Subject: Robots for moving storage racks, framework tender

Dear design office,

We are a public postal operator, and our parcel warehouses store goods on movable racks. We want a low, driverless robot that drives under a rack, lifts it, carries it and turns it. The framework is for 300 robots a year, open to bids on price. We aim to pay no more than €18,000 each.

A loaded rack weighs up to 1,000 kg. Its centre of mass may lie 60 mm off the middle each way and 900 mm above the floor. The racks are about 1.1 m square and stand on four corner legs, with 960 mm clear between them both ways and the flat underside 275 mm above the floor. There are code marks on the floor and under the middle of each rack. The robot must turn on the spot between the legs while the rack keeps its heading.

We need 60 mm of lifting travel within 4 s, and a quarter turn of the rack within 4 s. Travel is 1.5 m/s empty and 0.8 m/s loaded. The robot should run for 6 hours on a charge from our 48 V docks and last for 500,000 lifts.

It works indoors on concrete with joints and steps up to 5 mm, among people, so it must satisfy ISO 3691-4. It may weigh up to 240 kg, the limit of our workshop hoist. Our own fitters repair the fleet, so the main fuses must be within reach without taking off the part that carries the rack, and wearing units must be available from more than one supplier.

We know you as metal fabricators and machinists. You have told us that you can't fund tools as large as the whole body, and that two fitters build each machine by hand.

Regards,
Fleet purchasing

The designer's answer:

**What the rack asks**

1. **Load cases.** Payload, carrier and deck come to about 1,056 kg, so the lift raises 1,056 × 9.81 = 10.4 kN. The gross mass is about 1,213 kg. The load stands 60 mm off centre both ways in the worst case, and the robot must also stop it.

2. **Outline.** The legs' inner corners lie 480 × √2 = 679 mm from the rack's middle. I round the body's corners at R170, so its furthest point, bumper included, sweeps a radius of 613 mm. The body can therefore be 1,138 mm long, more than the gap between legs, and still turn. A square-cornered body of 868 × 1,138 would sweep 716 mm and hit them.

**Keeping the driven wheels on the floor**

3. **Two drive wheels in the middle, four castors.** Wheels on the turning axis turn the robot on the spot without steering gear. On a rigid frame, a 5 mm dip could leave a drive wheel hanging. So each side has a rocker with a drive wheel and a rear castor, and the front castors share a pivoting beam. The frame rests on three pivots and needs no springs. A 5 mm step tilts a rocker about 0.7° (5 in 410 mm); it meets its buffer at 2° and its steel stop at 3°.

4. **Pivot position.** The rocker pivots lie 150 mm behind the axle, and the beam 402 mm before it. The rockers carry 402/552 = 73% of a centred load, and the wheels about 0.62 of that, or 45%. A stop at 1 m/s² then needs a friction of 1.21/5.35 = 0.23, before the weight shifts forward. With the load at its allowed offset I estimate 0.35, and 310 kg on the worst castor, which is rated for 350.

5. **Rocker arm.** The tyre runs 71 mm outboard of the arm and twists it. I cut the arm from 19.05 mm S355. In 12.7 mm plate the twisting stress would be (19.05/12.7)² = 2.25 times as high.

6. **Wheel drives.** Speeding up the full load at 0.5 m/s² takes 607 N, plus about 178 N of rolling drag: 33 N m a wheel at 85 mm radius. A 750 W servo on a 16:1 gearbox gives 2.39 × 16 × 0.92 = 35 N m rated, and 1.67 m/s.

**Lifting a tonne in a 250 mm body**

7. **Bell cranks.** A scissor lift with 500 mm arms folded to 120 mm would need 10.4/tan 13.9° = 42 kN. Four bell-crank levers with equal 70 mm arms turn the same lift into a push of about 10.4 kN. They sit on two cross shafts joined by tie rods, so all four corners rise together. Two guide posts take the side loads.

8. **A crank that can't overrun.** A lead screw would need end stops able to take the motor's full force. A crank of 29.5 mm throw works from dead centre to dead centre, so an overrun only sends the deck a little way back down or up. At mid stroke it needs about 10.4 × 29.5 = 307 N m. The 750 W servo and 250:1 gearbox give 508. The crank runs in its own 85 mm bearing, which takes the rod's direct force. The rod works 24 mm beside it and pushes with up to about 12.4 kN near the top of the stroke, so a moment of 12.4 × 24 = 298 N m is left to the gearbox's taper roller output bearings.

**Turning the rack, not the load with the robot**

9. **Slewing ring.** A four-point ball ring carries the deck and takes the tilting moment in one unit. A 1.1 m square, 1,000 kg rack has an inertia of about 202 kg m², so 1 rad/s² takes 202 N m. The 400 W drive gives 273 N m and 71°/s. The upward camera rides on the carrier and looks through the deck's 118 mm opening. Nothing electric turns with the deck, so there is no slip ring.

10. **Deck.** It is a full 16 mm plate of 6061. Even if the load rested only on its two ends, 4,905 N × 332 mm over a 780 × 16 section gives 49 MPa on average, or 55 with the load 60 mm off centre. The ring holds only the middle 300 mm, so the peak at its screw holes, and its fatigue over 500,000 lifts, have still to be worked out.

**A frame and skin without large tools**

11. **Frame.** A 4.76 mm base plate carries upright plates with tabs in its slots, so the parts locate themselves for welding. A plain 10 mm plate over the same 0.9 m² would weigh about 71 kg before holes, against 34, and would still need walls to carry the lift.

12. **Covers.** The price and our tool limit decide this. The four large covers are vacuum-formed ABS. Of the plastic skin, only the front panel, with its lidar slot and button pads, and the smaller arches and lenses are moulded.

**Power, cables and stopping among people**

13. **Supply.** The 48 V, 44 Ah pack holds 2.1 kWh, or 350 W for 6 hours. Fuse, contactor and distribution block sit outside the right web. Four screws free the rear shell, and the deck stays on.

14. **Stopping.** From 1.67 m/s at 1 m/s² the robot needs 1.4 m, and the scanner's field is 2.2 m. At 0.8 m/s it needs 0.32 m of a 0.8 m field. The rest, about 0.8 and 0.5 m, must cover the response time and the scanner's error, which aren't added up yet. Rubber safety edges guard both ends.

15. **Cables.** They run along the webs, with slack loops to the rockers. The carrier's four cables rise in a cable chain, tied at both ends so that no plug flexes. The battery's two 100 A cables pass over the rear bulkhead, the lower one 14 mm above its edge. If one chafed there, it could short the pack and start a fire, so an acetal clamp, shut by a cable tie, holds both to the bulkhead.

**Making, at 300 a year**

- Frame plates: laser-cut S355, welded and powder-coated; bearing seats reamed after welding.
- Rockers, beam, levers and rods: plasma-cut S355, then drilled, milled or reamed.
- Pins, posts and crank: turned 42CrMo4.
- Carrier, deck, lugs and pivot seats: milled 6061.
- Brackets and straps: laser-cut and folded sheet.
- Battery cable clamp: milled acetal.
- Tyres: polyurethane moulded onto turned aluminium hubs.
- Bought, mostly to common sizes: motors, drives, castors, bearings, bushes, ring, battery, sensors and safety controller.

**Assembly**

1. Weld and coat the frame; fit switches, guide blocks, lift motor and crank.
2. Build the linkage aside, lower it in, and fit stub shafts and connecting rod.
3. Mount floor camera, drives and lidar.
4. Lower the carrier, with its turning drive and ring, onto its lugs, held upright by setting pins.
5. Slide the rockers into their stops and bolt down the pivot seats.
6. Fit the power units, tray, tail fittings, cable clamp and battery.
7. Fit covers, bellows, arches, wheels, floor pan and, last, the deck.

For service, each drive wheel comes off with six screws. The battery needs the deck, carrier lid, bellows, rear cover and strap off, in that order, because the lid overhangs the cover. The tie on its cable clamp is cut, and renewed afterwards.

**Check against the brief**

- Under the rack: met, 250 mm high against 275, and 868 wide against 960.
- Turning between the legs: met, 613 mm against 679.
- Code marks: one camera looks down and one up; reading to be tested.
- Lift: met, 60.7 mm of travel against 60; 25 mm of it closes the gap to the rack, so the legs clear the floor by about 36. 185° at 72°/s takes 2.6 s, about 3 s with ramps, against 4.
- Quarter turn: about 2.5 s by calculation, against 4; to be tested with an offset load.
- Speed: met, 1.67 m/s available against 1.5; 0.8 m/s is a set limit when loaded.
- 1,000 kg at its offset: to be tested. The base plate is narrow at the gearbox notches, so the stress there, and at the deck's screw holes, must be calculated before release, and the first frame gets a proof load.
- 500,000 lifts: to be tested. Of the parts worked out, the weld in the rocker's throat has the shortest life, estimated at 0.7 million if every load is offset; the deck's has still to be worked out.
- 5 mm steps: not yet met from rest with the load forward; otherwise to be tested. The rockers have the travel, but pushing both loaded front castors up a square edge from rest takes about 0.55 × 3.2 = 1.8 kN with the load centred, and 0.55 × 4.3 = 2.4 kN with it 60 mm forward. The wheels' peak torque gives 2.5 kN only if the tyres grip, and rolling drag uses up the difference. Larger front castors, which need less push and less grip, are needed before release.
- 6 hours from 48 V docks: the voltage is met; running time to be tested.
- Mass: met by estimate, about 213 kg against 240, though 28 over my own goal of 185.
- ISO 3691-4: not yet met, and to be tested once the crank is guarded and the stopping distances are added up. A thin test finger may still reach the crank, which could crush a real one. A fixed sheet guard must close that way before release; its room beside the swinging rod has still to be worked out.
- Fuses and second sources: met for the main fuses, by the rear shell's four screws; second sources are to be confirmed with suppliers, and common sizes serve them.
- Tools and labour: met for tools, since each large cover spans only about half the body's length; assembly by two fitters to be tested.
- Price: not costed; a priced parts list must be set against the €18,000 before we bid. Cut plate, formed covers and standard bought units serve it.

Trade-offs I accept: the battery strap also carries the rear cover. The rod's spherical bearing has only a light press fit. The skirts' edges are ground by hand. The front panel keeps a few sharp inside corners.

Three things I don't accept: a crank that a finger may reach, front castors too small for a 5 mm step with the load forward, and a battery strap that a hard kerb strike could bend. The model still lacks the crank's guard and the larger castors. The strap's strength in such a strike is still to be calculated, and its 2.28 mm sheet made thicker if it falls short.

design.py (build123d, millimetres) builds the pieces and their assembly, and ends with product, the parts list, where each made piece names the folder of its shop programs. Its other words: bodies: what moves as one, the first standing still; joins: how the copies of a body hold; joints: a tree, each at 0 in the pose drawn; stops: copies that meet at the end of a range; loops: pins that close a linkage; couples: gears, screws, belts and cables; rolls: how it runs on the floor; cables: drawn only; order: each copy with the way it comes from, and how far; show: about six seconds of the product at work; along: threaded on before the wire is fixed; slings: cloth or cord fast to two bodies; bends: pressed aside as the other moves; carries: the load of its use; yearly: how many are made in a year; spec: the ratings, loads, sizes and flows of such a product; drives: what moves each axis; tools: tool points with their payload. Part 1 of 5:

FILE: design.py
"""Low-profile lift-and-rotate warehouse robot for 1,000 kg. The front faces -Y."""
import math
from functools import cache

from build123d import *


SIDES = (1, -1)
CORNERS = ((1, 1), (1, -1), (-1, 1), (-1, -1))
SHIM, LID_T, THIN, SHEET, RIB, PLATE, BAR, LINK_T, HEAVY, BEAM_T = 0.91, 1.9, 2.28, 3.04, 4.76, 6.35, 9.53, 12.7, 15.88, 19.05  # stock thicknesses
CLEAR = {3: 3.4, 4: 4.5, 5: 5.5, 6: 6.6, 8: 9, 10: 11}  # clearance holes, ISO 273 medium
PITCH = {3: 0.5, 4: 0.7, 5: 0.8, 6: 1, 8: 1.25, 10: 1.5}
CLINCH = {3: 4.2, 4: 5.4, 5: 6.4}  # holes for self-clinching standoffs and nuts
LEAD_IN = 0.5  # chamfer at bores and shaft ends
EDGE_BREAK = 0.4  # on the cut edges of deck, wheel hubs, skirts, base plate and floor pan that a hand meets; cut but not drawn
RUN, PRESS = 0.04, 0.04  # a running shaft is this much under its bore, a pressed one this much over
END_PLAY = 0.5  # beside each eye and bush; it takes up the scatter of plate and weld
SEAM = 0.7  # gap between covers
BEND_R = 3.5  # inside radius of all folded sheet

# Body
HALF_WIDTH, HALF_LENGTH, END_R, CORNER_R = 428, 558, 1000, 170
RAIL_Z, SKIRT_Z, KNEE_Z, TOP_Z = 21, 68, 199, 212
LEAN, TOP_INSET, EDGE_R = 6, 24, 8
BAND_Z, WAIST_Z, WAIST_Y, WAIST_RAMP = 187, 174, 231, 10  # the white shell's upper edge dips beside the wheels
WALL, COVER_WALL = 3.5, 3.6  # the formed shells and upper covers
SPLIT_GAP = 3
RIM_SEAM = (1.2, 1.6)  # width, and floor under the top: the seam round the covers' top is a groove
PRY_Y, PRY_W, PRY_Z = 222, 7, 196
HATCH = (486, 444, 24)  # the carrier's opening: width, length, corner radius
DIMPLE_D, DIMPLE_FLOOR_D, DIMPLE_DEPTH = 26, 11, 4
POST_YS, POST_REACH, POST_W = (126, 355), 47, 24  # the cover posts; their screws lie this far inside the skirt
BRIDGE_X, BRIDGE_Y = 96, 400
COVER_SEAT_Z = TOP_Z - DIMPLE_DEPTH - COVER_WALL
TRIM, TRIM_Y = (206, 16, 1), -483
NOTCHES, NOTCH_W, NOTCH_Z = ((99, -544), (287, -502)), 25, 82  # x, and y of the screw's seat
NOTCH_SCREW_Z = 75.5
BUMPER_Z, BUMPER_H, BUMPER_OUT, BUMPER_SKIRT_Z = 24.5, 27, 11, 26.5
RAIL_END = 17.5  # degrees round the corner, where the side rail ends and the safety edge begins
EDGE_ANGLE, EDGE_Z, EDGE_HOLE_D = 60, 42, 8  # for the safety edge's lead
RAIL_HOLE_YS, RAIL_HOLE_Z, RAIL_HOLE_D = (178, 257), 49, 23
ARCH_R, ARCH_OUT_R, ARCH_CUT_R, ARCH_LINER = 96, 119, 100, 3
ARCH_FACE_X, ARCH_RIM_X, ARCH_TILT, ARCH_BACK_X = 434, 428.5, 5, 404
ARCH_SCREW, ARCH_FOOT_H = (416, 93), 4.4

# Front panel
PANEL_WALL, PANEL_X, PANEL_Z, PANEL_R, LIP_STEP, DRAFT = 3, 378, 87, 8, WALL + 0.1, 1.5
ROOT_R, SHUT_OFF = PANEL_WALL / 2, 4  # the radius of its inside corners, and the lean where the mould's halves shut on each other
TIP_R = 2.7  # where the panel runs out into the upper cover
SLOT_X, SLOT_Z, SLOT_ROOF_Z, SLOT_TOP_Z, SLOT_Y = 321, 98, 133, 166, -490
PAD_X, PAD_RAKE, PAD_MID_X, PAD_DEPTH = 232, 6, 160, 5.5
BUTTON_XS, BUTTON_Z, BUTTON_D = (120, 178), 152, 16
BROW, BROW_Y = [(72, 126), (88, 167), (93, 198), (85, 210)], -553
CAMERA_Y, CAMERA_Z, CAMERA_TILT, CAMERA_D = -526, 171.5, 12, 30
FLARE_MOUTH, FLARE_FLOOR = (138, 60), (68, 58)
STOP_X, STOP_Z, STOP_D = -285, 130, 22
PANEL_SCREW_X, PANEL_SCREW_Z = 241, 122
PANEL_SLOT_L = 6  # the two inner screws centre the panel; the four outer ones stand in slots under their heads, which take up its shrinkage
LIDAR_Y, LIDAR_GAP_R = -517, 30
LENS_ANGLE, LENS_W, LENS_Z, LENS_T, LENS_SLOT_W = 34.5, 20, (94, 207), 2, 8
LENS_RIM = (2, 0.6)  # width and height
LED_PCD, LED_D, LEDS = 35, 2.4, 12  # in the camera's ring light
CHARGE, CHARGE_GAP, CHARGE_Z, TAIL_STOP_HOLE = (160, 44), 6, 112, 52
RELEASE, RELEASE_HOLE = (225, 135), 44  # x and z of the key switch in the tail that releases the brakes

# Deck
DECK_PLAN = (390, 482, 1000, 150)  # half width, half length, end radius, corner radius
DECK_Z, MAT_T, DECK_T, DECK_BORE, DECK_PCD, DECK_CBORE = 250, 2, 16, 118, 300, (24, 10)
DECK_FACE = DECK_Z - MAT_T
DECK_POCKET, DECK_POCKET_Y, DECK_POCKET_DEPTH = (116, 66, 3.5), -347, 8

# Drive wheels
WHEEL_D, WHEEL_W, HUB_D, WHEEL_PCD = 170, 50, 146, 65
AXLE_Z = WHEEL_D / 2
WHEEL_X = HALF_WIDTH - WHEEL_W  # inner face
HUB_GROOVE, HUB_WEB, HUB_CBORE = (47, 61, 2), 20, (14, 9)
HUB_DISH_D, HUB_PILOT = 132, (40, 6)
CREST_D, CREST_FOOT = 155, 3.5  # the rim rises under the tread, which keys the tyre and leaves it an even 7.5 thick
TYRE_EDGE = (9, 5)
JACK_ANGLE = 30

# Welded frame
FLOOR_Z, BASE_T = 33, RIB  # top and thickness of the base plate
BASE_Z = FLOOR_Z - BASE_T
WEB_X, WEB_TOP = 245, 180
WEB_OUT = WEB_X + PLATE
BULKHEAD_Y = -SLOT_Y - PANEL_WALL  # outer faces
WEB_Y = BULKHEAD_Y - RIB
CROSS_Y, CROSS_TOP, BULKHEAD_TOP = -322, 150, 150
WEB_WINDOWS = [(-400, 96, 116, 84), (-236, 94, 118, 80), (60, 124, 48, 48), (378, 96, 160, 84)]  # y, z, length, height
WEB_GLAND, GLAND_D, GLAND_BORE = (64, 66), 40, 32  # the carrier's cables pass the left web here, and the converter's the right one
MIDDLE_YS, MIDDLE_TOP, MIDDLE_WINDOWS = (96, 252), 124, [(x, 74, 120, 52) for x in (-150, 0, 150)]  # under the tie rods by the outriggers, and before the battery
CROSS_WINDOWS = [(60, 88, 64, 56), (165, 88, 100, 64)]  # none on the left, where the motor bracket is welded on and the crank lies behind
NOSE_WINDOWS, TAIL_WINDOWS = [(s * 142, 67, 160, 40) for s in SIDES], [(0, 88, 130, 68), *((s * 170, 88, 110, 64) for s in SIDES)]  # in the bulkheads
TAB, TAB_PLAY = (30, BASE_T - 0.5), 0.2  # every upright stands with tabs in slots of the base plate
TABS = {"Web": ((-270, 20, 320), PLATE), "Cross member": ((-70, 70), RIB), "Middle member": ((-70, 70), RIB), "Front bulkhead": ((-70, 70), RIB), "Rear bulkhead": ((-70, 70), RIB),
        "Outrigger": ((300,), PLATE), "Seat rib": ((335,), PLATE), "Rocker stop": ((290,), PLATE), "Drive wall": ((340,), RIB), "Motor bracket": ((-260,), BAR),
        "Bracket rib": ((-170, 120), PLATE), "Nose lug": ((0,), RIB)}  # places along the foot, thickness
WINDOW_CORNER, WHEEL_NOTCH_Y, GEARBOX_NOTCH, CODE_HOLE_D, CASTOR_HOLE_D = 25, 85, (284, 66), 90, 152
BAY_WINDOWS = [(85, -243, 280, 106), (-172, -243, 100, 106), (155, -30, 136, 200), (-172, -20, 100, 180), *((s * 335, -205, 124, 180) for s in SIDES),
               *((s * 117, 174, 210, 112) for s in SIDES), *((s * 102, 368, 164, 170) for s in SIDES)]  # in the base plate, between its ribs: x, y, width, length
PAN_OUTLINE, PAN_T, PAN_RELIEF = [(405, -317), (405, -100), (239, -100), (239, 483)], SHIM, 9  # it shuts the bays' windows from below
PAN_SCREWS = [*((s * 232, y) for s in SIDES for y in (-308, -108, 82, 240, 468)), *((s * 396, y) for s in SIDES for y in (-308, -108)), *((0, y) for y in (-308, 240, 476))]
OUTRIGGER_Y, SEAT_RIB_Y, LIMIT_Y = 104, 196, 275  # before and behind a rocker's seats, and at its stop
OUTRIGGER_TOP, OUTRIGGER_NECK, OUTRIGGER_LOW, SEAT_RIB_TOP, DRIVE_WALL_TOP = 130, 74, 64, 54, 132
POST_KINK_Z, POST_LEAN, POST_FOOT, LUG_W = 58, 7, (22, 13), 20  # the foot: its length, and how far in its screw lies

# Suspension
# The drive wheels carry 45 % of the weight. The load's centre may lie 60 off the turning axis each way, and 900 high:
# then a stop at 1 m/s2 asks a friction of 0.35, and no castor bears over 310 kg.
ROCKER_X, PIVOT_Y, REAR_CASTOR_Y, BEAM_Y, FRONT_CASTOR_X = 332, 150, 385, -402, 165
ROCKER_SWING, BEAM_SWING = 3, 2.5  # a drive wheel moves 8 each way, and stays 3 clear of its arch
PIN_D, PIN_HEAD, GROOVE_W, PIN_TIP = 20, (26, 3), 1.3, 2.5
BUSH_D, BUSH_FLANGE, LONG_BUSH, SHORT_BUSH = 23, (30, 1.5), 20, 10  # wrapped flanged bushes, ISO 3547, 21.5 and 11.5 long with the flange
BUSH_R = 1.5  # the largest radius under such a flange, and the chamfer that clears it
SUPPORT_WASHER = (PIN_D, 28, 1)  # DIN 988, between an eye and its retaining ring
BUSH_GAP, BUSH_SEAT = BUSH_FLANGE[1] + END_PLAY, LONG_BUSH + 4
TUBE_D, TUBE_WALL, TUBE_HOLE_D = 34.93, 6.35, 35.32  # 1 3/8 x 1/4 inch tube, in a hole drilled 1 25/64
SEAT_GAP, SEAT_T, SEAT_FOOT, SEAT_R, SEAT_SCREW_X = 96, 20, (78, 22), 20, 30
ROCKER_BUFFERS, BEAM_BUFFER, BUFFER_D, BUFFER_H = (-68, 144), 70, 25, 30  # from pivot to buffer, and the buffer's size
BUFFER_SWING, NECK_H, HOOK_H, HOOK_LAP, JAW_GAP = 2, 38, 26, 16, 5  # a rocker meets a buffer a degree before its milled neck lands in the jaw of its stop
THROAT_Y, THROAT_R, CROWN_Z = 96, 30, 196  # the wheel stands outboard and twists the arm, so the arm sweeps round the gearbox in a wide arc
ROCKER_T, ROCKER_NOSE_Y, ROCKER_TAIL_Y = BEAM_T, -25, REAR_CASTOR_Y + 15
ROCKER_TOOL_HOLES = [(88, 181), (224, 89)]  # they hold it on the mill
ROCKER_WINDOWS, ROCKER_WINDOW_D = [(202, 90), (246, 88)], 20  # they lighten it along its neutral axis
BEAM_TOE, HARD_STOP = 48, 3  # half a degree into its buffer, the beam's toe lands on the base plate
CASTOR_H, CASTOR_D, CASTOR_TRAIL, CASTOR_PLATE, CASTOR_HOLES = 112, 80, 25, (100, 80, 6), (40, 30)
GEARBOX, GEARBOX_TOP, DRIVE_HOLES, DRIVE_DOWEL_X = (84, 104, 99), 139, (30, 36), 30
CASTOR_PAD, DRIVE_PAD = (104, 84), (86, 104)
MOTOR_Z, MOTOR_YS, MOTOR_FRAME = 100, (-110, -268), 80
DOWEL_D, DOWEL_L, DOWEL_SLOT = 6, 16, 10
DOWEL_TIGHT, DOWEL_FREE = DOWEL_D - 0.03, DOWEL_D + 0.02  # reamed

# Lift
STROKE, ARM, LINK, LUG_Y, SHAFT_Z = 60, 70, 105, 130, 85
ARM_ANGLE = math.degrees(math.asin(STROKE / 2 / ARM))  # each way from level
ARM_REACH = math.sqrt(ARM ** 2 - (STROKE / 2) ** 2)
SHAFT_YS = (ARM_REACH - LUG_Y, ARM_REACH + LUG_Y)
SHAFT_D, SHAFT_WALL, SHAFT_HOLE_D = 47.63, 7.14, 48.02  # 1 7/8 x 9/32 inch cold-drawn precision tube, +-0.2 outside and inside, in a hole drilled 1 57/64
PLUG_D, PLUG_BORE, PLUG_L, PLUG_COLLAR = 33, 22, 30, (38, 5)  # turned to leave 0.15 to 0.55 in the tube
LEVER_X, LEVER_HUB_R, EYE_R, ROD_EYE_R, ROD_W = 183, 36, 19, 18, 20
LINK_X = LEVER_X + HEAVY + BUSH_GAP  # the inboard faces, on +X
LUG_X = LINK_X + LINK_T + BUSH_GAP
TIE_X = LEVER_X - BUSH_GAP - LINK_T
CON_T = 2 * SHORT_BUSH + 1  # faced from plate
CON_X = TIE_X - BUSH_GAP - CON_T
DRIVE_ARM_X = CON_X - BUSH_GAP - HEAVY
MAIN_HEAD_D, KEEPER_R = 44, 16  # a screw through its head keeps the main pin in the drive arm
LUG_PIN_Z, LUG_W_TOP, LUG_SCREW_Y = SHAFT_Z - STROKE / 2 + LINK, 64, 22
SETTING_HOLE, SETTING_D = (20, -7), 6.2  # a 6 mm pin through web and lug holds each lug upright while the carrier goes on
STUB_FLANGE, STUB_PILOT_D, STUB_PCD = (56, 6), 25, 41
# The crank works from dead centre to dead centre and is free to turn all round, so no overrun can load a stop.
CRANK_Z, THROW, CON_ROD, CON_EYE_R = 108, 29.5, 175, 27
CRANK_Y = SHAFT_YS[0] - STROKE / 2 - math.sqrt((CON_ROD - THROW) ** 2 - (SHAFT_Z + ARM_REACH - CRANK_Z) ** 2)
CRANK_T, CRANK_HUB_D, CRANK_FLANGE, CRANK_SHOULDER = 40, 56, (91, 3), (24, 4)
CRANK_SHAFT_D, CRANK_KEY = 32, (10, 3.3)  # DIN 6885 keyway
CRANK_BEARING = (85, 120, 18)  # 61917 ball bearing, ISO 15: it takes the rod's force 24 from the rod's plane
JOURNAL_D, HOUSING_SEAT_D = CRANK_BEARING[0] + 0.01, CRANK_BEARING[1] + 0.01  # k5 and H7
HOUSING_D, HOUSING_SHOULDER_D, HOUSING_CBORE, ACCESS_D = 136, 114, (17, 12), 9
JOINT_BEARING = (20, 35, 16, 12)  # GE20 spherical plain bearing, ISO 12240: bore, outside, inner and outer width
BEARING_SEAT_D, BEARING_LIP_D = JOINT_BEARING[1] - 0.01, 32  # M7; the crank pin is ground to j6
CON_MID_X = -CON_X - CON_T / 2
CRANK_X = CON_MID_X + JOINT_BEARING[2] / 2  # the crank pin's shoulder
BRACKET_X, BRACKET_TOP, LIFT_PILOT, LIFT_PCD, LIFT_ANGLES = -97, 140, (70, 15), 100, [15 - 42 * k for k in range(6)]
BRACKET_RIB_Y, RIB_WAIST, RIB_END, BRACKET_RIB_WINDOW = CRANK_Y + 74, (-140, 90), 70, (15, 74, 70, 36)  # the rib runs from web to web, under the connecting rod
LIFT_GEARBOX, LIFT_MOTOR_L = (126, 150), 160
GUIDE_X, GUIDE_D, GUIDE_BUSH, GUIDE_BLOCK, GUIDE_SPIGOT_D = 222, 25, (28, 50), (43, 60, 60), 20
GUIDE_SCREW_Y, GUIDE_SCREW_ZS, GUIDE_GAP = 21, (136, 166), 2  # the lowered carrier stays clear of the blocks
CARRIER_Z, CARRIER_T, CARRIER_OUTLINE, CARRIER_BORE = 186, 16, [(140, -208), (238, -176), (238, 176), (140, 214)], 200
CARRIER_TOP = CARRIER_Z + CARRIER_T
SWITCH_D, SWITCH_L, SWITCH_GAP, SWITCH_HOLE, HOME = 12, 50, 2, 12.5, (-150, 182)  # the home flag turns over the lid, and never over its edge

# Deck turn
MODULE, RING_TEETH, PINION_TEETH, BACKLASH, PINION_ANGLE = 3, 114, 18, 0.2, 60
RING_BORE, RING_RACE_D, RING_H, RING_PCD = 216, 268, 26, 240
DECK_UNDER = DECK_FACE - DECK_T
PINION_Z, PINION_H, PINION_BORE, PINION_KEY, PINION_RECESS = 205, 24, 20, (6, 2.8), (30, 8)  # DIN 6885 keyway
TURN_GEARBOX, TURN_PILOT_D, TURN_PCD, TURN_MOTOR = 70, 50, 70, (45, 145, 60)
RING_DOWEL_ANGLE = 22.5
GUARD_GAP, GUARD_WALL, GUARD_H, GUARD_SCREW_ANGLE = 3.5, 11, 22, 60
CUP_FLOOR, CUP_HOLE_D, CODE_SPACER_L = 5, 39, 25  # the upper code camera looks through the floor of the carrier's cup, with no pane before its light

# Guard between the covers and the carrier
BELLOWS_GAP, PLEAT, FOLDS, CLOTH_T = 2, 20, 3, 0.5  # it stands outside the hatch, and opens to 85
LID_Z, LID_SPACER, LID_SWITCH_HOLE = CARRIER_TOP + GUARD_H, (225, 168), 30

# Cable chain from the base plate to the carrier
CHAIN_X, CHAIN_Y, CHAIN_OUTSIDE, CHAIN_INSIDE = -45, WEB_GLAND[0], (40, 20), (30, 15)  # x where it leaves its end brackets; width and height
CHAIN_END_L, CHAIN_LEG, CHAIN_HOLES = 30, 40, [(-14, s * 8) for s in SIDES]  # the lift takes some 30 from each straight leg
CHAIN_FLOOR, CHAIN_R = (CHAIN_OUTSIDE[1] - CHAIN_INSIDE[1]) / 2, (CARRIER_Z - FLOOR_Z - CHAIN_OUTSIDE[1]) / 2

# Electrics
BATTERY, BATTERY_Y, PAD, PAD_OFFSET, STRAP_W, STRAP_FOOT_X = (400, 214, 161), 368, (20, 26, 10), 188, 50, 222
CLAMP_X, CLAMP_W, CLAMP_BORE, CLAMP_MOUTH, CLAMP_BACK = 184, 16, 8.2, 7, BULKHEAD_Y + 5.5  # for the battery's two 8 mm power cables
SPACER_L, TRAY_Y, TRAY_W, TRAY_SCREW = 45, -400, 140, (50, 173)
TRAY_TOP = COVER_SEAT_Z - SPACER_L
BRIDGE_TOP, BRIDGE_LEG_X, BRIDGE_FOOT_X, BRIDGE_W, CODE_SCREW = 132, 55, 72, 64, 25
SERVO, SERVO_HOLES = (120, 80, 34), [(-55, -32), (55, 32)]
CONTROLLER, CONTROLLER_HOLES = (150, 100, 40), (81, 38)
SAFETY, SAFETY_X, SAFETY_HOLES = (96, 70, 34), 170, (54, 25)
GRIP_X, GRIP, GRIP_BAR_D = 120, (70, 120, 40), 14  # the pack's sunk handles
BOARD, BOARD_X, BOARD_HOLES, STANDOFF_L = (110, 100, 1.6), -172, (50, 45), 10
BOARD_PLUGS = {  # name: centre on the board, turn, pins
    "pilot": (-23.5, 40, 0, 3), "supply": (-3.5, 40, 0, 2), "home switch": (7, 40, 0, 3), "safety": (22, 40, 0, 5), "right switch": (37.5, 40, 0, 3),
    "battery": (-47, 26, 90, 4), "left lamp": (-47, -18, 90, 2), "reset": (-26, -40, 0, 5), "power": (-8, -40, 0, 5),
    "start": (10, -40, 0, 3), "mode": (24, -40, 0, 3), "right lamp": (37, -40, 0, 2)}
SPEAKER, SPEAKER_D, SPEAKER_HOLES, SOUND_HOLE_D = (320, -420), 58, 28, 52  # it sounds down through the base plate
FLANGE_T = 3  # the mounting ears of bought boxes
BOXES = {"Fuse": (56, 40, 28), "Contactor": (48, 46, 58), "Power block": (76, 44, 40), "Converter": (100, 50, 28), "Brake resistor": (100, 36, 25),
         "Charge fuse": (56, 40, 28), "Charge relay": (48, 40, 42)}
ON_WEB, POWER_Z = {"Fuse": 405, "Contactor": 325, "Power block": 235}, 158  # on the right web's outside: four screws free the rear shell, and the deck stays on
ON_BASE = {"Converter": (-20, -123), "Brake resistor": (-340, -398), "Charge fuse": (-140, 514), "Charge relay": (140, 514)}
EAR = 6  # from a body's end to its screw
LIDAR_BODY, LIDAR_Z, LIDAR_EARS, LIDAR_HOLES = (80, 58, 52), 38, (106, 22), [(s * 47, z) for s in SIDES for z in (74, 84)]
CHARGE_SCREW_X, CHARGE_FLANGE, BEZEL = 90, 7, (54, 46.4, 7, 1.5)
CHARGE_PLATE, CHARGE_PLATE_X, HAND_SOCKET = (52, 30), 49, (36, 16, 20)
TIE_YS, TIE_Z, TIE_D = (-305, -190, -60, 60, 170, 365), 171, 8  # holes in the webs for cable ties


# ---------------------------------------------------------------- geometry that several pieces share

def sin(a):
    return math.sin(math.radians(a))


def cos(a):
    return math.cos(math.radians(a))


def tan(a):
    return math.tan(math.radians(a))


def at(origin, z=(0, 0, 1), x=None):
    """A place whose own Z points along z."""
    return Plane(origin, x_dir=x or ((0, 1, 0) if abs(z[0]) > 0.99 else Vector(z).cross(Vector(1, 0, 0)).cross(Vector(z))), z_dir=z).location


def circle_of(d, count, start=0):
    return [(d / 2 * cos(start + 360 * k / count), d / 2 * sin(start + 360 * k / count)) for k in range(count)]


def grid(x, y):
    return [(i * x, j * y) for i, j in CORNERS]


def both_sides(points):
    """A half outline, drawn upward at +X, with its mirror image."""
    return [*points, *((-x, y) for x, y in reversed(points))]


def inset(z):
    """How far the leaning wall stands inside the skirt at this height."""
    return (z - SKIRT_Z) * tan(LEAN)


def plan_corner(half_width=HALF_WIDTH, half_length=HALF_LENGTH, end_r=END_R, corner_r=CORNER_R):
    """The centre of a corner's arc, and half the angle that the bowed end spans."""
    x = half_width - corner_r
    bow = math.degrees(math.asin(x / (end_r - corner_r)))
    return x, half_length - end_r + (end_r - corner_r) * cos(bow), bow


CORNER_X, CORNER_Y, BOW = plan_corner()


def plan(inward, sizes=(HALF_WIDTH, HALF_LENGTH, END_R, CORNER_R)):
    """The outline from above: straight sides, bowed ends and round corners."""
    half_width, half_length, end_r, corner_r = sizes
    x, y, bow = plan_corner(*sizes)
    with BuildSketch() as sketch:
        with BuildLine():
            for s in SIDES:
                CenterArc((0, s * (half_length - end_r)), end_r - inward, s * 90 - bow, 2 * bow)
                CenterArc((s * x, s * y), corner_r - inward, 90 - 90 * s, 90 - bow)
                CenterArc((-s * x, s * y), corner_r - inward, s * 90 + bow, 90 - bow)
                Line((s * (half_width - inward), -y), (s * (half_width - inward), y))
        make_face()
    return sketch.sketch


def on_wall(x, z, inward=0, end=-1):
    """The place on the leaning wall at one end; its Z is the wall's outward normal."""
    centre, r = ((0, HALF_LENGTH - END_R), END_R) if abs(x) < END_R * sin(BOW) else ((math.copysign(CORNER_X, x), CORNER_Y), CORNER_R)
    r -= inset(z)
    yaw = math.degrees(math.asin((x - centre[0]) / r))
    normal = Vector(sin(yaw) * cos(LEAN), end * cos(yaw) * cos(LEAN), sin(LEAN))
    return Plane(Vector(x, end * (centre[1] + r * cos(yaw)), z) - normal * inward, x_dir=(-end * cos(yaw), sin(yaw), 0), z_dir=normal)


def rounded(points, r, grow=0):
    """An anticlockwise polygon, grown all round, with rounded corners."""
    grown = []
    for a, b, c in zip(points[-1:] + points, points, points[1:] + points[:1]):
        m, n = (Vector(q[1] - p[1], p[0] - q[0]).normalized() for p, q in ((a, b), (b, c)))
        grown.append(Vector(*b) + (m + n) * (grow / (1 + m.dot(n))))
    with BuildSketch() as sketch:
        Polygon(*[(p.X, p.Y) for p in grown], align=None)
        if r:
            fillet(sketch.vertices(), r)
    return sketch.sketch


def drafted(points, r, grow, y, to_y, root=0, draft=DRAFT):
    """A prism along Y that has the outline (x, z) at y, and widens by the draft toward to_y; root rounds the edge of its small end."""
    with BuildPart() as part:
        for level, more in ((y, 0), (to_y, abs(to_y - y) * tan(draft))):
            with BuildSketch(Plane.XZ.offset(-level)):
                add(rounded(points, r, grow + more))
        loft(ruled=True)
        if root:
            fillet(part.faces().filter_by(Plane.XZ).sort_by(SortBy.AREA)[0].edges(), root)
    return part.part


def edges_near(part, *points):
    """The edge that lies nearest to each point; a fillet runs on from it along all that are tangent."""
    return [part.edges().sort_by(lambda edge: edge.distance_to(point))[0] for point in points]


@cache
def skin(wall=0.0, foot=SKIRT_Z - 20, step=0.0):
    """The body above the skirt, or the room inside a wall. With step, it is set back below the front panel's edge."""
    slope = math.degrees(math.atan2(TOP_INSET - inset(KNEE_Z), TOP_Z - KNEE_Z))
    knee = KNEE_Z - wall * sin((slope + LEAN) / 2) / cos((slope - LEAN) / 2)
    rows = [(foot, step), *([(PANEL_Z + wall - 0.3, step), (PANEL_Z + wall, 0)] if step else []), (knee, 0)]
    rows = [(z, inset(z) + wall / cos(LEAN) + back) for z, back in rows] + [(TOP_Z - wall, TOP_INSET + wall * tan(45 - slope / 2))]
    with BuildPart() as part:
        for z, inward in rows:
            with BuildSketch(Plane.XY.offset(z)):
                add(plan(inward))
        loft(ruled=True)
        fillet([e for e in part.edges() if e.bounding_box().size.Z < 0.01 and e.center().Z > knee - 1], EDGE_R - wall)
    return part.part


def turned(profile):
    """A solid of revolution about Z from (radius, z) points."""
    with BuildPart() as part:
        with BuildSketch(Plane.XZ):
            Polygon(*profile, align=None)
        revolve(axis=Axis.Z)
    return part.part.solid()


def holes(points, d, z, depth):
    """In the open part: holes from height z, upward by depth or downward by a negative one."""
    with Locations(*[(x, y, z + depth / 2) for x, y in points]):
        Cylinder(d / 2, abs(depth), mode=Mode.SUBTRACT)


def bores(places, d, depth):
    """In the open part: holes that start at each place and run against its Z."""
    with Locations(*places):
        Cylinder(d / 2, depth, align=TOP, mode=Mode.SUBTRACT)


def seats(points, d, z0, z1, both=True, lead=LEAD_IN):
    """In the open part: reamed or bored holes from z0 to z1, with a lead-in at both mouths or the upper one."""
    low = [(d / 2 + lead, z0), (d / 2, z0 + lead)] if both else [(d / 2, z0)]
    with Locations(*[(x, y, 0) for x, y in points]):
        add(turned([(0, z0), *low, (d / 2, z1 - lead), (d / 2 + lead, z1), (0, z1)]), mode=Mode.SUBTRACT)


def dowel_slot(centre):
    with BuildSketch() as sketch:
        with Locations(centre):
            SlotOverall(DOWEL_SLOT, DOWEL_FREE, rotation=math.degrees(math.atan2(centre[1], centre[0])))
    return sketch.sketch


def dowel_seats(points, z, depth):
    """In the open part: a hole for the first of two dowels across the axis, and a slot for the second, which takes up the error of their pitch."""
    holes(points[:1], DOWEL_FREE, z, depth)
    extrude(Pos(0, 0, z) * dowel_slot(points[1]), depth, dir=(0, 0, 1), mode=Mode.SUBTRACT)


def block(x, y, z, mode=Mode.ADD):
    """In the open part: a box between pairs of coordinates."""
    with Locations([(sum(x) / 2, sum(y) / 2, sum(z) / 2)]):
        Box(abs(x[1] - x[0]), abs(y[1] - y[0]), abs(z[1] - z[0]), mode=mode)


def rod(d, z0, z1, x=0, y=0, mode=Mode.ADD):
    """In the open part: a cylinder along Z."""
    with Locations((x, y, (z0 + z1) / 2)):
        Cylinder(d / 2, abs(z1 - z0), mode=mode)


TOP, BOTTOM = (Align.CENTER, Align.CENTER, Align.MAX), (Align.CENTER, Align.CENTER, Align.MIN)


def windows(rows):
    """In the open sketch: round-cornered openings, each as centre and size."""
    for x, y, w, h in rows:
        with Locations((x, y)):
            RectangleRounded(w, h, min(WINDOW_CORNER, 0.4 * h, 0.4 * w), mode=Mode.SUBTRACT)


def round_holes(points, d):
    """In the open sketch: round holes."""
    with Locations(*points):
        Circle(d / 2, mode=Mode.SUBTRACT)


def taper(r0, r1, length, angle=0):
    """The outline round a circle at the origin and another that lies so far away at that angle."""
    lean = math.degrees(math.asin((r0 - r1) / length))
    tip = (length * cos(angle), length * sin(angle))
    with BuildSketch() as sketch:
        with BuildLine():
            hub = CenterArc((0, 0), r0, angle + 90 - lean, 180 + 2 * lean)
            eye = CenterArc(tip, r1, angle - 90 + lean, 180 - 2 * lean)
            Line(hub @ 1, eye @ 0)
            Line(eye @ 1, hub @ 0)
        make_face()
    return sketch.sketch


def turns(path):
    """The angle at each corner of a path, positive to the left."""
    ways = [math.degrees(math.atan2(b[1] - a[1], b[0] - a[0])) for a, b in zip(path, path[1:])]
    return [(b - a + 180) % 360 - 180 for a, b in zip(ways, ways[1:])]


def folded(path, t, width):
    """A strip that is folded along a path (x, z); the metal lies to the path's left."""
    angles = turns(path)
    normals = [Vector(a[1] - b[1], b[0] - a[0]).normalized() for a, b in zip(path, path[1:])]
    shifts = [normals[0], *((m + n) / (1 + m.dot(n)) for m, n in zip(normals, normals[1:])), normals[-1]]
    other = [(x + t * s.X, z + t * s.Y) for (x, z), s in zip(path, shifts)]
    with BuildPart() as part:
        with BuildSketch(Plane.XZ) as section:
            Polygon(*path, *other[::-1], align=None)
            for near, far, angle in zip(path[1:], other[1:], angles):
                for corner, outside in ((near, angle > 0), (far, angle < 0)):
                    fillet(section.vertices().sort_by_distance(corner)[0], BEND_R + t * outside)
        extrude(amount=width / 2, both=True)
    return part.part


def gear(teeth):
    """An involute spur gear of 20 degrees, with a tooth on +X."""
    pitch = MODULE * teeth / 2
    base, tip, root = pitch * cos(20), pitch + MODULE, pitch - 1.25 * MODULE
    involute = lambda r: math.degrees(math.sqrt(max((r / base) ** 2 - 1, 0)) - math.acos(min(base / r, 1)))
    half = lambda r: 90 / teeth - math.degrees(BACKLASH / 4 / pitch) + involute(pitch) - involute(r)
    start = max(base, root)
    radii = [start + (tip - start) * f for f in ((0, 0.1, 0.35, 0.65, 1) if base > root else (0, 0.5, 1))]
    point = lambda r, a: (r * cos(a), r * sin(a))
    edges = []
    for a in (360 * k / teeth for k in range(teeth)):
        for s in SIDES:
            flank = [point(r, a + s * half(r)) for r in radii]
            edges.append(Edge.make_spline(flank) if base > root else Edge.make_three_point_arc(*flank))
            if base > root:
                edges.append(Edge.make_line(point(root, a + s * half(start)), flank[0]))
        edges.append(Edge.make_three_point_arc(point(tip, a - half(tip)), point(tip, a), point(tip, a + half(tip))))
        edges.append(Edge.make_three_point_arc(point(root, a + half(start)), point(root, a + 180 / teeth), point(root, a + 360 / teeth - half(start))))
    return Face(Wire(edges))


# ---------------------------------------------------------------- covers, in the robot's coordinates

def post_x(y):
    """The skirt's inner face, where a cover post lies against it."""
    return CORNER_X + math.sqrt((CORNER_R - SHEET) ** 2 - max(abs(y) + POST_W / 2 - CORNER_Y, 0) ** 2)


COVER_HOLES = [(s * x, y) for x, y in [*((post_x(y) - POST_REACH, y) for y in POST_YS), (BRIDGE_X, BRIDGE_Y)] for s in SIDES]


@cache
def cover_body(wall):
    """Both upper covers as they are formed, with a dimple for each screw."""
    rake = (DIMPLE_D - DIMPLE_FLOOR_D) / 2 / DIMPLE_DEPTH
    floor_r = DIMPLE_FLOOR_D / 2 + wall * (math.hypot(1, rake) - rake)
    with BuildPart() as part:
        add(skin(wall, WAIST_Z - 15))
        with Locations(*[(x, end * y, TOP_Z - DIMPLE_DEPTH - wall) for x, y in COVER_HOLES for end in SIDES]):
            Cone(floor_r, floor_r + rake * (DIMPLE_DEPTH + 1), DIMPLE_DEPTH + 1, align=BOTTOM, mode=Mode.SUBTRACT)
    return part.part


def waist_line(end, raised):
    """The seam between upper cover and white shell, as (y, z) from the wheel outward."""
    return [(end * y, z + raised) for y, z in ((0, WAIST_Z), (WAIST_Y, WAIST_Z), (WAIST_Y + WAIST_RAMP, BAND_Z), (HALF_LENGTH + 10, BAND_Z))]


ARCH_TOP_CUT = (ARCH_CUT_R / 2, AXLE_Z + ARCH_CUT_R)


def nose_plan(grow, r):
    """The front panel's share of the rim, from above."""
    with BuildSketch() as sketch:
        Rectangle(2 * (PANEL_X + grow), HALF_LENGTH + 10, align=(Align.CENTER, Align.MAX))
        add(plan(TOP_INSET + grow), mode=Mode.SUBTRACT)
        if r:
            fillet(sketch.vertices().group_by(Axis.Y)[-1], r + grow)
    return sketch.sketch


def upper_cover(end):
    with BuildPart() as part:
        add(cover_body(0.0))
        add(cover_body(COVER_WALL), mode=Mode.SUBTRACT)
        with BuildSketch(Plane.YZ):
            Polygon(*[(end * SPLIT_GAP / 2, TOP_Z + 5), (end * SPLIT_GAP / 2, ARCH_TOP_CUT[1]), (end * ARCH_TOP_CUT[0], ARCH_TOP_CUT[1]), (end * ARCH_TOP_CUT[0], WAIST_Z),
                      *waist_line(end, 0)[1:], (end * (HALF_LENGTH + 10), TOP_Z + 5)][::end], align=None)
            with Locations((end * PRY_Y, WAIST_Z)):
                Rectangle(PRY_W, 2 * (PRY_Z - WAIST_Z), mode=Mode.SUBTRACT)
        extrude(amount=HALF_WIDTH + 10, both=True, mode=Mode.INTERSECT)
        with BuildSketch():
            RectangleRounded(*HATCH)
        extrude(amount=TOP_Z + 5, mode=Mode.SUBTRACT)
        holes([(x, end * y) for x, y in COVER_HOLES], CLEAR[5], TOP_Z, -20)
        with BuildSketch(Plane.XY.offset(TOP_Z - RIM_SEAM[1])):
            add(plan(TOP_INSET))
            add(plan(TOP_INSET + RIM_SEAM[0]), mode=Mode.SUBTRACT)
        extrude(amount=2 * RIM_SEAM[1], mode=Mode.SUBTRACT)
        if end < 0:  # the front panel takes over the rim
            extrude(nose_plan(SEAM, TIP_R), TOP_Z + 5, dir=(0, 0, 1), mode=Mode.SUBTRACT)
    return part.part


def make_front_cover():
    return upper_cover(-1)


def make_rear_cover():
    return upper_cover(1)


TAIL_SCREWS = [on_wall(s * x, NOTCH_SCREW_Z + 3, end=1) for x, _ in NOTCHES for s in SIDES]
WINDOW_R, NOTCH_R, SHOULDER_R = PANEL_R + SEAM, 2.5, 5
PANEL_WINDOW = [(PANEL_X + SEAM, PANEL_Z - SEAM), (PANEL_X + SEAM, BAND_Z - SEAM), (PANEL_X + SEAM + SHOULDER_R + 1, BAND_Z - SEAM)]


def panel_window():
    """The front shell's opening for the panel; the shell's upper corners beside it are rounded."""
    with BuildSketch() as sketch:
        Polygon(*both_sides([*PANEL_WINDOW, (PANEL_WINDOW[-1][0], TOP_Z)]), align=None)
        for (x, z), r in zip(PANEL_WINDOW, (WINDOW_R, SHOULDER_R)):
            fillet([sketch.vertices().sort_by_distance((s * x, z))[0] for s in SIDES], r)
    return sketch.sketch


def white_shell(end):
    with BuildPart() as part:
        add(skin())
        add(skin(WALL), mode=Mode.SUBTRACT)
        with BuildSketch(Plane.YZ):
            Polygon(*[(0, SKIRT_Z), (end * (HALF_LENGTH + 10), SKIRT_Z), *waist_line(end, -SEAM)[::-1]][::end], align=None)
            with Locations((0, AXLE_Z)):
                Circle(ARCH_CUT_R, mode=Mode.SUBTRACT)
                Rectangle(2 * ARCH_CUT_R, AXLE_Z, align=(Align.CENTER, Align.MAX), mode=Mode.SUBTRACT)
        extrude(amount=HALF_WIDTH + 10, both=True, mode=Mode.INTERSECT)
        with BuildSketch(Plane.XZ):
            if end < 0:
                add(panel_window())
                with Locations(*[(s * x, NOTCH_Z) for x, _ in NOTCHES for s in SIDES]):
                    RectangleRounded(NOTCH_W, 30, NOTCH_R, align=(Align.CENTER, Align.MAX))
            else:  # charging contacts, the second stop button and the brakes' release
                with Locations((0, CHARGE_Z)):
                    RectangleRounded(CHARGE[0] + CHARGE_GAP, CHARGE[1] + CHARGE_GAP, 5)
                with Locations((-STOP_X, STOP_Z)):
                    Circle(TAIL_STOP_HOLE / 2)
                with Locations(RELEASE):
                    Circle(RELEASE_HOLE / 2)
        extrude(amount=-end * (HALF_LENGTH + 10), mode=Mode.SUBTRACT)
        if end > 0:
            bores([p.offset(1) for p in TAIL_SCREWS], CLEAR[4], 10)
    return part.part


def make_front_shell():
    return white_shell(-1)


def make_rear_shell():
    return white_shell(1)


PADS = [on_wall(s * PAD_MID_X, BUTTON_Z, PAD_DEPTH) for s in SIDES]
BUTTONS = [pad.shift_origin(pad.origin + pad.x_dir * ((s * x - pad.origin.X) / pad.x_dir.X)) for s, pad in zip(SIDES, PADS) for x in BUTTON_XS]
CAMERA = Plane((0, CAMERA_Y, CAMERA_Z), x_dir=(1, 0, 0), z_dir=(0, -cos(CAMERA_TILT), -sin(CAMERA_TILT)))
LENSES = [Location((s * CORNER_X, -CORNER_Y, 0), s * LENS_ANGLE) for s in SIDES]
AHEAD = -HALF_LENGTH - 10
PANEL_HOLES = [(s * PANEL_SCREW_X, PANEL_SCREW_Z) for s in SIDES]


@cache
def panel_body(wall):
    """The nose with its lidar slot, button pads, brow and camera flare; with a wall, the room behind them."""
    root = ROOT_R + wall
    slot = drafted(both_sides([(SLOT_X, SLOT_Z), (SLOT_X, SLOT_TOP_Z), (PAD_X + PAD_RAKE, SLOT_TOP_Z), (PAD_X, SLOT_ROOF_Z)]), 4 + wall / 2, wall, SLOT_Y + wall, AHEAD, root)
    with BuildPart() as brow:
        add(drafted(both_sides(BROW), 4 - wall / 2, -wall, BROW_Y + wall, CAMERA_Y + 6, ROOT_R if wall else 0))
        add(slot, mode=Mode.SUBTRACT)
    with BuildPart() as flare:
        with BuildSketch(Plane.XZ.offset(-BROW_Y + 0.5)):
            with Locations((0, CAMERA_Z)):
                RectangleRounded(FLARE_MOUTH[0] + 3.4 * wall, FLARE_MOUTH[1] + 2 * wall, 6 + wall)
        with BuildSketch(CAMERA.offset(-wall)):
            RectangleRounded(FLARE_FLOOR[0] + wall, FLARE_FLOOR[1] + 2 * wall, 10 + wall)
        loft(ruled=True)
        fillet(flare.faces().filter_by(CAMERA)[0].edges(), ROOT_R + wall / 2)
        if wall:  # it runs out into the back of the brow's face
            block((-BROW[2][0], BROW[2][0]), (BROW_Y + wall, AHEAD), (SLOT_ROOF_Z, TOP_Z))
            fillet(edges_near(flare, (FLARE_MOUTH[0] / 2, BROW_Y + wall, CAMERA_Z)), ROOT_R)
    with BuildPart() as part:
        add(skin(wall, step=LIP_STEP))
        add(slot, mode=Mode.SUBTRACT)
        if wall:  # behind the slot's mouth and the lip's step
            fillet(edges_near(part, *(on_wall(0, z, wall).origin for z in (SLOT_Z - wall, PANEL_Z + wall))), ROOT_R)
        for s, pad in zip(SIDES, PADS):
            outline = [(s * x, z) for x, z in ((BROW[0][0] - 10, SLOT_ROOF_Z - 12), (PAD_X + 25, SLOT_ROOF_Z - 12), (PAD_X + 25, SLOT_TOP_Z - 0.5), (BROW[0][0] - 10, SLOT_TOP_Z - 0.5))]
            recess = drafted(outline[::s], 0, wall, SLOT_Y - 10, AHEAD).split(pad.offset(-wall))
            add(recess.fillet(root, recess.faces().filter_by(pad)[0].edges().sort_by(Axis.Z)[-1:]), mode=Mode.SUBTRACT)
        add(brow.part)
        if not wall:  # where the brow's sides leave the wall
            fillet(edges_near(part, on_wall(BROW[2][0], BAND_Z).origin), ROOT_R)
        add(flare.part, mode=Mode.SUBTRACT)
        for x, y in NOTCHES:
            for s in SIDES:
                pocket = [(s * x + u, z) for u, z in both_sides([(NOTCH_W / 2, SKIRT_Z - 10), (NOTCH_W / 2, NOTCH_Z - 0.5)])]
                add(drafted(pocket, 2 + wall, wall, y + wall, AHEAD, root, SHUT_OFF), mode=Mode.SUBTRACT)
        if wall:  # behind the pads' lower edges and the notches
            corners = [(PAD_MID_X, SLOT_ROOF_Z + wall, PAD_DEPTH), *((x, NOTCH_Z + wall, LIP_STEP) for x, _ in NOTCHES)]
            fillet(edges_near(part, *(on_wall(s * x, z, wall + back).origin for x, z, back in corners for s in SIDES)), ROOT_R)
    return part.part


def lidar_window():
    """The lidar's way through the slot's floor and back wall, from above; it widens toward the core."""
    with BuildSketch() as sketch:
        with Locations((0, LIDAR_Y)):
            Circle(LIDAR_GAP_R)
            back = SLOT_Y + 10 - LIDAR_Y
            Polygon(*both_sides([(LIDAR_GAP_R * cos(SHUT_OFF), -LIDAR_GAP_R * sin(SHUT_OFF)), (LIDAR_GAP_R / cos(SHUT_OFF) + back * tan(SHUT_OFF), back)]), align=None)
    return sketch.sketch


@cache
def panel_openings():
    """What the mould's core shuts off: the holes through the panel, and its edge against the upper cover."""
    with BuildPart() as part:
        with BuildSketch(Plane.XZ.offset(-SLOT_Y - 50)):
            with Locations(*[(b.origin.X + b.z_dir.X * -PANEL_WALL / 2, b.origin.Z - 0.15) for b in BUTTONS]):
                Circle(BUTTON_D / 2 + 0.5)
            with Locations((0, CAMERA_Z + 0.3)):
                Circle(CAMERA_D / 2 + 0.3)
            with Locations((STOP_X, STOP_Z)):
                Circle(STOP_D / 2 + 0.2)
            inner, outer = ([(s * x, NOTCH_SCREW_Z) for s in SIDES] for x, _ in NOTCHES)
            with Locations(*inner):
                Circle(CLEAR[4] / 2)
            with Locations(*outer, *PANEL_HOLES):
                SlotOverall(PANEL_SLOT_L, CLEAR[4])
            for s in SIDES:
                SlotArc(Edge.make_line(*[(s * (CORNER_X + (CORNER_R - inset(z)) * sin(LENS_ANGLE)), z) for z in (LENS_Z[0] + 12, LENS_Z[1] - 20)]), LENS_SLOT_W)
        extrude(amount=130)
        with BuildSketch(Plane.XY.offset(SLOT_Z - 6)):
            add(lidar_window())
        extrude(amount=SLOT_ROOF_Z - SLOT_Z + 4)
        with BuildSketch(Plane.XY.offset(TOP_Z - 2 * PANEL_WALL - 0.5)):
            add(plan(TOP_INSET))
        extrude(amount=60)
        with BuildSketch(Plane.XY.offset(BAND_Z)):
            with Locations(*[(s * (PANEL_X - 5), -CORNER_Y - 85) for s in SIDES]):
                Rectangle(10, 30)
            add(nose_plan(0, TIP_R), mode=Mode.SUBTRACT)
        extrude(amount=60)
    return part.part


def make_front_panel():
    with BuildPart() as part:
        add(panel_body(0.0))
        add(panel_body(PANEL_WALL), mode=Mode.SUBTRACT)
        with BuildSketch(Plane.XZ.offset(CORNER_Y)):
            with Locations((0, PANEL_Z)):
                RectangleRounded(2 * PANEL_X, TOP_Z, PANEL_R, align=(Align.CENTER, Align.MIN))
            with Locations((0, SKIRT_Z + 1)):
                Rectangle(2 * (PANEL_X - PANEL_R - 2), PANEL_Z - SKIRT_Z, align=(Align.CENTER, Align.MIN))
        extrude(amount=HALF_LENGTH, mode=Mode.INTERSECT)
        add(panel_openings(), mode=Mode.SUBTRACT)
    return part.part


def lens_back(low, high):
    """The corner's outside, with room for the glue, as (radius, z)."""
    top = inset(KNEE_Z) + (TOP_INSET - inset(KNEE_Z)) * (high - KNEE_Z) / (TOP_Z - KNEE_Z)
    return [(CORNER_R - i + 0.15, z) for i, z in ((inset(low), low), (inset(KNEE_Z), KNEE_Z), (top, high))]

def make_lens():
    """An indicator's lens with a raised rim, about the axis of the body's corner; it faces -Y."""
    (low, high), back, (rim, raised) = LENS_Z, lens_back(*LENS_Z), LENS_RIM
    front = [(r + LENS_T, z + up) for (r, z), up in zip(back, (0.2, 0.6, 1))]
    with BuildPart() as field:
        add(turned([*((r - raised, z - raised / 3) for r, z in front), *((r + LENS_T, z) for r, z in front[::-1])]))
        with BuildSketch(Plane.XZ):
            with Locations((0, (low + high) / 2)):
                RectangleRounded(LENS_W - 2 * rim, high - low - 1 - 2 * rim, 1)
        extrude(amount=CORNER_R + 10, mode=Mode.INTERSECT)
    with BuildPart() as part:
        add(turned([*back, *front[::-1]]))
        with BuildSketch(Plane.XZ):
            with Locations((0, (low + high) / 2)):
                RectangleRounded(LENS_W, high - low - 1, 2)
        extrude(amount=CORNER_R + 10, mode=Mode.INTERSECT)
        add(field.part, mode=Mode.SUBTRACT)
    return part.part


def make_trim():
    with BuildPart() as part:
        with BuildSketch():
            RectangleRounded(*TRIM[:2], 3)
        extrude(amount=TRIM[2])
    return part.part


ARCH_INSERTS = [(ARCH_SCREW[0], s * ARCH_SCREW[1]) for s in SIDES]


def arch_body(wall):
    """The arch's outside as a full disc, or the room behind its wall."""
    rim = Plane((ARCH_RIM_X, 0, AXLE_Z), x_dir=(0, 1, 0), z_dir=(cos(ARCH_TILT), 0, sin(ARCH_TILT)))
    with BuildPart() as part:
        for level, r in ((-14 - wall, ARCH_OUT_R - wall + 1.7), (-wall, ARCH_OUT_R - wall)):
            with BuildSketch(rim.offset(level)):
                Circle(r)
        with BuildSketch(Plane.YZ.offset(ARCH_FACE_X - wall)):
            with Locations((0, AXLE_Z)):
                Circle(ARCH_R + 2 * ARCH_LINER - wall / 2)
        loft(ruled=True)
    return part.part


def body_side():
    """All that lies behind the arch's rim."""
    with BuildPart() as part:
        with BuildSketch(Plane.XZ):
            Polygon((0, -80), (HALF_WIDTH + 0.3, -80), (HALF_WIDTH + 0.3, SKIRT_Z + 3), (HALF_WIDTH + 0.6 - inset(DECK_Z), DECK_Z), (0, DECK_Z), align=None)
        extrude(amount=ARCH_OUT_R + 40, both=True)
    return part.part


def make_wheel_arch(inserts=True):
    """The arch on +X. Its rim laps over the shells' ends, its liner passes through them, and its feet stand on the base plate."""
    root = ARCH_FACE_X - ARCH_LINER + 0.5
    with BuildPart() as part:
        add(arch_body(0))
        add(arch_body(ARCH_LINER), mode=Mode.SUBTRACT)
        add(body_side(), mode=Mode.SUBTRACT)
        with Locations(at((0, 0, AXLE_Z), (1, 0, 0))):
            add(turned([(0, ARCH_BACK_X), (ARCH_R + ARCH_LINER - 0.3, ARCH_BACK_X), (ARCH_R + ARCH_LINER + 0.2, root), (0, root)]))
        for x, less in ((ARCH_BACK_X + 1, 0.3), (root, 0)):
            with BuildSketch(Plane.YZ.offset(x)):
                with Locations((0, FLOOR_Z + ARCH_FOOT_H / 2)):
                    Rectangle(2 * (ARCH_CUT_R - 0.5 - less), ARCH_FOOT_H - 2 * less)
        loft(ruled=True)
        with Locations(at((0, 0, AXLE_Z), (1, 0, 0))):
            add(turned([(0, ARCH_BACK_X), (ARCH_R + 0.5, ARCH_BACK_X), (ARCH_R, ARCH_FACE_X), (0, ARCH_FACE_X)]), mode=Mode.SUBTRACT)
        with BuildSketch(Plane.XZ):
            Polygon((ARCH_BACK_X - 1, -80), (ARCH_FACE_X + 9, -80), (ARCH_FACE_X + 9, RAIL_Z), (ARCH_BACK_X - 1, RAIL_Z + 0.7), align=None)
        extrude(amount=ARCH_OUT_R + 5, both=True, mode=Mode.SUBTRACT)
        if inserts:
            holes(ARCH_INSERTS, 5, FLOOR_Z, ARCH_FOOT_H)  # for M4 heat-set inserts
    return part.part


def safety_edge():
    """Bought to length: two rubber ribs over a contact strip. It lies round the nose."""
    start, rib = RAIL_END, BUMPER_H / 4
    with BuildPart() as part:
        for x, y, r, angle, span in ((-CORNER_X, -CORNER_Y, CORNER_R, 180 + start, 90 - BOW - start), (0, END_R - HALF_LENGTH, END_R, 270 - BOW, 2 * BOW),
                                     (CORNER_X, -CORNER_Y, CORNER_R, 270 + BOW, 90 - BOW - start)):
            with BuildSketch(Plane((x, y, BUMPER_Z), x_dir=(cos(angle), sin(angle), 0), z_dir=(sin(angle), -cos(angle), 0))):
                with Locations((r + 0.1, 0)):
                    Rectangle(BUMPER_OUT - rib, BUMPER_H, align=Align.MIN)
                with Locations(*[(r + BUMPER_OUT - rib - 0.2, BUMPER_H / 2 + s * (rib - 0.4)) for s in SIDES]):
                    Circle(rib + 0.2)
                Rectangle(2 * r + 0.2, 3 * BUMPER_H, mode=Mode.SUBTRACT)
            revolve(axis=Axis((x, y, 0), (0, 0, 1)), revolution_arc=span)
    return part.part


# Flat pieces lie in their own XY. Upright ones keep the robot's z as their own y.

SKIRT_IN_X, SKIRT_TOP = HALF_WIDTH - SHEET, SKIRT_Z - 0.5
CASTORS = [*((s * ROCKER_X, REAR_CASTOR_Y) for s in SIDES), *((s * FRONT_CASTOR_X, BEAM_Y) for s in SIDES)]
PIVOTS = [at((ROCKER_X, PIVOT_Y, AXLE_Z), (1, 0, 0), (0, 1, 0)), at((-ROCKER_X, PIVOT_Y, AXLE_Z), (-1, 0, 0), (0, -1, 0)),
          at((0, BEAM_Y, AXLE_Z), (0, -1, 0), (1, 0, 0))]  # Z along the pin, toward its head; Y up


def on_base(points):
    """Where points (across, along the pin) of the three pivots lie on the base plate."""
    return [tuple((pivot * Pos(u, 0, v)).position)[:2] for pivot in PIVOTS for u, v in points]


SEAT_MID = (SEAT_GAP + SEAT_T) / 2
SEAT_SCREWS, SEAT_DOWELS = on_base(grid(SEAT_SCREW_X, SEAT_MID)), on_base([(0, s * SEAT_MID) for s in SIDES])
BUFFERS = [*((s * ROCKER_X, PIVOT_Y + arm) for s in SIDES for arm in ROCKER_BUFFERS), *((s * BEAM_BUFFER, BEAM_Y) for s in SIDES)]
STRAP_SCREWS = [(x, BRIDGE_Y + y) for x, y in grid(STRAP_FOOT_X, STRAP_W / 4)]
BRIDGE_SCREWS = grid(BRIDGE_FOOT_X, BRIDGE_W / 3)
ARCH_SCREWS = grid(*ARCH_SCREW)
POSTS = [(s, end * y) for s in SIDES for y in POST_YS for end in SIDES]
FOOT_SCREWS = [(s * (post_x(y) - POST_FOOT[1]), y) for s, y in POSTS]
SERVO_X = WEB_OUT + 28 + SERVO[0] / 2
WALL_SERVO_Z = FLOOR_Z + 12 + SERVO[1] / 2
EARS = {name: [(s * (size[0] / 2 + EAR), 0) for s in SIDES] for name, size in BOXES.items()}
EAR_SCREWS = [(x + u, y) for name, (x, y) in ON_BASE.items() for u, _ in EARS[name]]
SPEAKER_SCREWS = [(SPEAKER[0] + x, SPEAKER[1] + y) for x, y in grid(SPEAKER_HOLES, SPEAKER_HOLES)]
CHAIN_SCREWS = [(CHAIN_X + x, CHAIN_Y + y) for x, y in CHAIN_HOLES]  # in the base plate and in the carrier
BASE_M4 = [*BRIDGE_SCREWS, *EAR_SCREWS, *SPEAKER_SCREWS, *PAN_SCREWS, *CHAIN_SCREWS]
BASE_M6 = [*BUFFERS, *STRAP_SCREWS]
PAN_RELIEFS = [(x, y) for x, y in BRIDGE_SCREWS + EAR_SCREWS + CHAIN_SCREWS + STRAP_SCREWS if PAN_OUTLINE[0][1] < y < PAN_OUTLINE[-1][1]]


def tabs(name):
    """In the open sketch: the tabs under an upright's foot."""
    with Locations(*[(x, FLOOR_Z) for x in TABS[name][0]]):
        Rectangle(*TAB, align=(Align.CENTER, Align.MAX))


def tab_slots():
    """In the open sketch: the base plate's slots, one for each tab."""
    for name, (along, t) in TABS.items():
        for upright in map(Plane, PLACES[name]):
            with Locations(*[tuple(upright.from_local_coords((x, 0, t / 2)))[:2] for x in along]):
                Rectangle(TAB[0] + TAB_PLAY, t + TAB_PLAY, rotation=90 * round(upright.x_dir.Y), mode=Mode.SUBTRACT)


def base_blank():
    notch = [(GEARBOX_NOTCH[0], -GEARBOX_NOTCH[1]), (WHEEL_X - 8, -GEARBOX_NOTCH[1]), (WHEEL_X - 8, -WHEEL_NOTCH_Y), (HALF_WIDTH + 20, -WHEEL_NOTCH_Y)]
    with BuildSketch() as sketch:
        add(plan(SHEET + 0.1))
        for angle in (0, 180):
            add(rounded([*notch, *((x, -y) for x, y in notch[::-1])], 6), rotation=angle, mode=Mode.SUBTRACT)
        tab_slots()
        windows(BAY_WINDOWS)
        round_holes(CASTORS, CASTOR_HOLE_D)
        round_holes([(0, 0)], CODE_HOLE_D)
        round_holes([SPEAKER], SOUND_HOLE_D)
        round_holes(SEAT_SCREWS, CLEAR[8])
        round_holes(FOOT_SCREWS, CLEAR[5])
        round_holes(ARCH_SCREWS, CLEAR[4])
    return sketch.sketch


def make_base_plate():
    with BuildPart() as part:
        extrude(base_blank(), BASE_T, dir=(0, 0, 1))
        for points, d in ((BASE_M4, 4), (BASE_M6, 6), (SEAT_DOWELS, DOWEL_FREE)):
            holes(points, d, 0, BASE_T)
    return part.part


def make_floor_pan():
    """It keeps dirt and hands out of the bays, and clears the screws whose tips stand through the base plate."""
    with BuildPart() as part:
        with BuildSketch():
            add(rounded(both_sides(PAN_OUTLINE), 6))
            round_holes([(0, 0)], CODE_HOLE_D)
            round_holes(PAN_SCREWS, CLEAR[4])
            round_holes(PAN_RELIEFS, PAN_RELIEF)
        extrude(amount=PAN_T)
    return part.part


WEB_STUBS = [(y, SHAFT_Z) for y in SHAFT_YS]
WEB_M5 = [*((y + u, z + v) for y, z in WEB_STUBS for u, v in circle_of(STUB_PCD, 4, 45)), *((TRAY_Y + s * TRAY_SCREW[0], TRAY_SCREW[1]) for s in SIDES)]
WEB_M4 = [(y + u, POWER_Z) for name, y in ON_WEB.items() for u, _ in EARS[name]]
WEB_GUIDE_HOLES = [(s * GUIDE_SCREW_Y, z) for s in SIDES for z in GUIDE_SCREW_ZS]
WEB_SWITCHES = [(-LUG_Y, SHAFT_Z + s * STROKE / 2) for s in SIDES]  # they face the front links' lower pins


def web_blank():
    with BuildSketch() as sketch:
        Polygon(*both_sides([(WEB_Y, FLOOR_Z), (WEB_Y, BULKHEAD_TOP), (WEB_Y - 15, WEB_TOP + 2)]), align=None)
        tabs("Web")
        windows(WEB_WINDOWS)
        round_holes([(y, TIE_Z) for y in TIE_YS], TIE_D)
        round_holes([(s * LUG_Y + SETTING_HOLE[0], LUG_PIN_Z + SETTING_HOLE[1]) for s in SIDES], SETTING_D)
        round_holes(WEB_GUIDE_HOLES, CLEAR[6])
        round_holes(WEB_SWITCHES, SWITCH_HOLE)
        round_holes([WEB_GLAND], GLAND_D)
    return sketch.sketch


def make_web():
    with BuildPart() as part:
        extrude(web_blank(), PLATE, dir=(0, 0, 1))
        seats(WEB_STUBS, STUB_PILOT_D, 0, PLATE)
        for points, d in ((WEB_M5, 5), (WEB_M4, 4)):
            holes(points, d, 0, PLATE)
    return part.part


def make_cross_member():
    with BuildPart() as part:
        with BuildSketch():
            Polygon(*both_sides([(WEB_X, FLOOR_Z), (WEB_X, CROSS_TOP)]), align=None)
            tabs("Cross member")
            windows(CROSS_WINDOWS)
        extrude(amount=RIB)
    return part.part


def make_middle_member():
    """It takes the moment of the rockers' seats and stops across from web to web."""
    with BuildPart() as part:
        with BuildSketch():
            Polygon(*both_sides([(WEB_X, FLOOR_Z), (WEB_X, MIDDLE_TOP)]), align=None)
            tabs("Middle member")
            windows(MIDDLE_WINDOWS)
        extrude(amount=RIB)
    return part.part


FRONT_BULKHEAD_M4 = [*PANEL_HOLES, *LIDAR_HOLES]
REAR_BULKHEAD_M5 = [(s * CHARGE_SCREW_X, CHARGE_Z + v) for s in SIDES for v in (-14, 14)]
CLAMP_SCREWS = [(CLAMP_X + CLAMP_W / 2, z) for z in (129, 143)]  # M4, between the bulkhead's window and its top


def front_bulkhead_blank():
    with BuildSketch() as sketch:
        Polygon(*both_sides([(WEB_OUT + 8, FLOOR_Z), (WEB_OUT + 8, SLOT_ROOF_Z + 3)]), align=None)
        tabs("Front bulkhead")
        windows(NOSE_WINDOWS)
    return sketch.sketch


def make_front_bulkhead():
    with BuildPart() as part:
        extrude(front_bulkhead_blank(), RIB, dir=(0, 0, 1))
        holes(FRONT_BULKHEAD_M4, 4, 0, RIB)
    return part.part
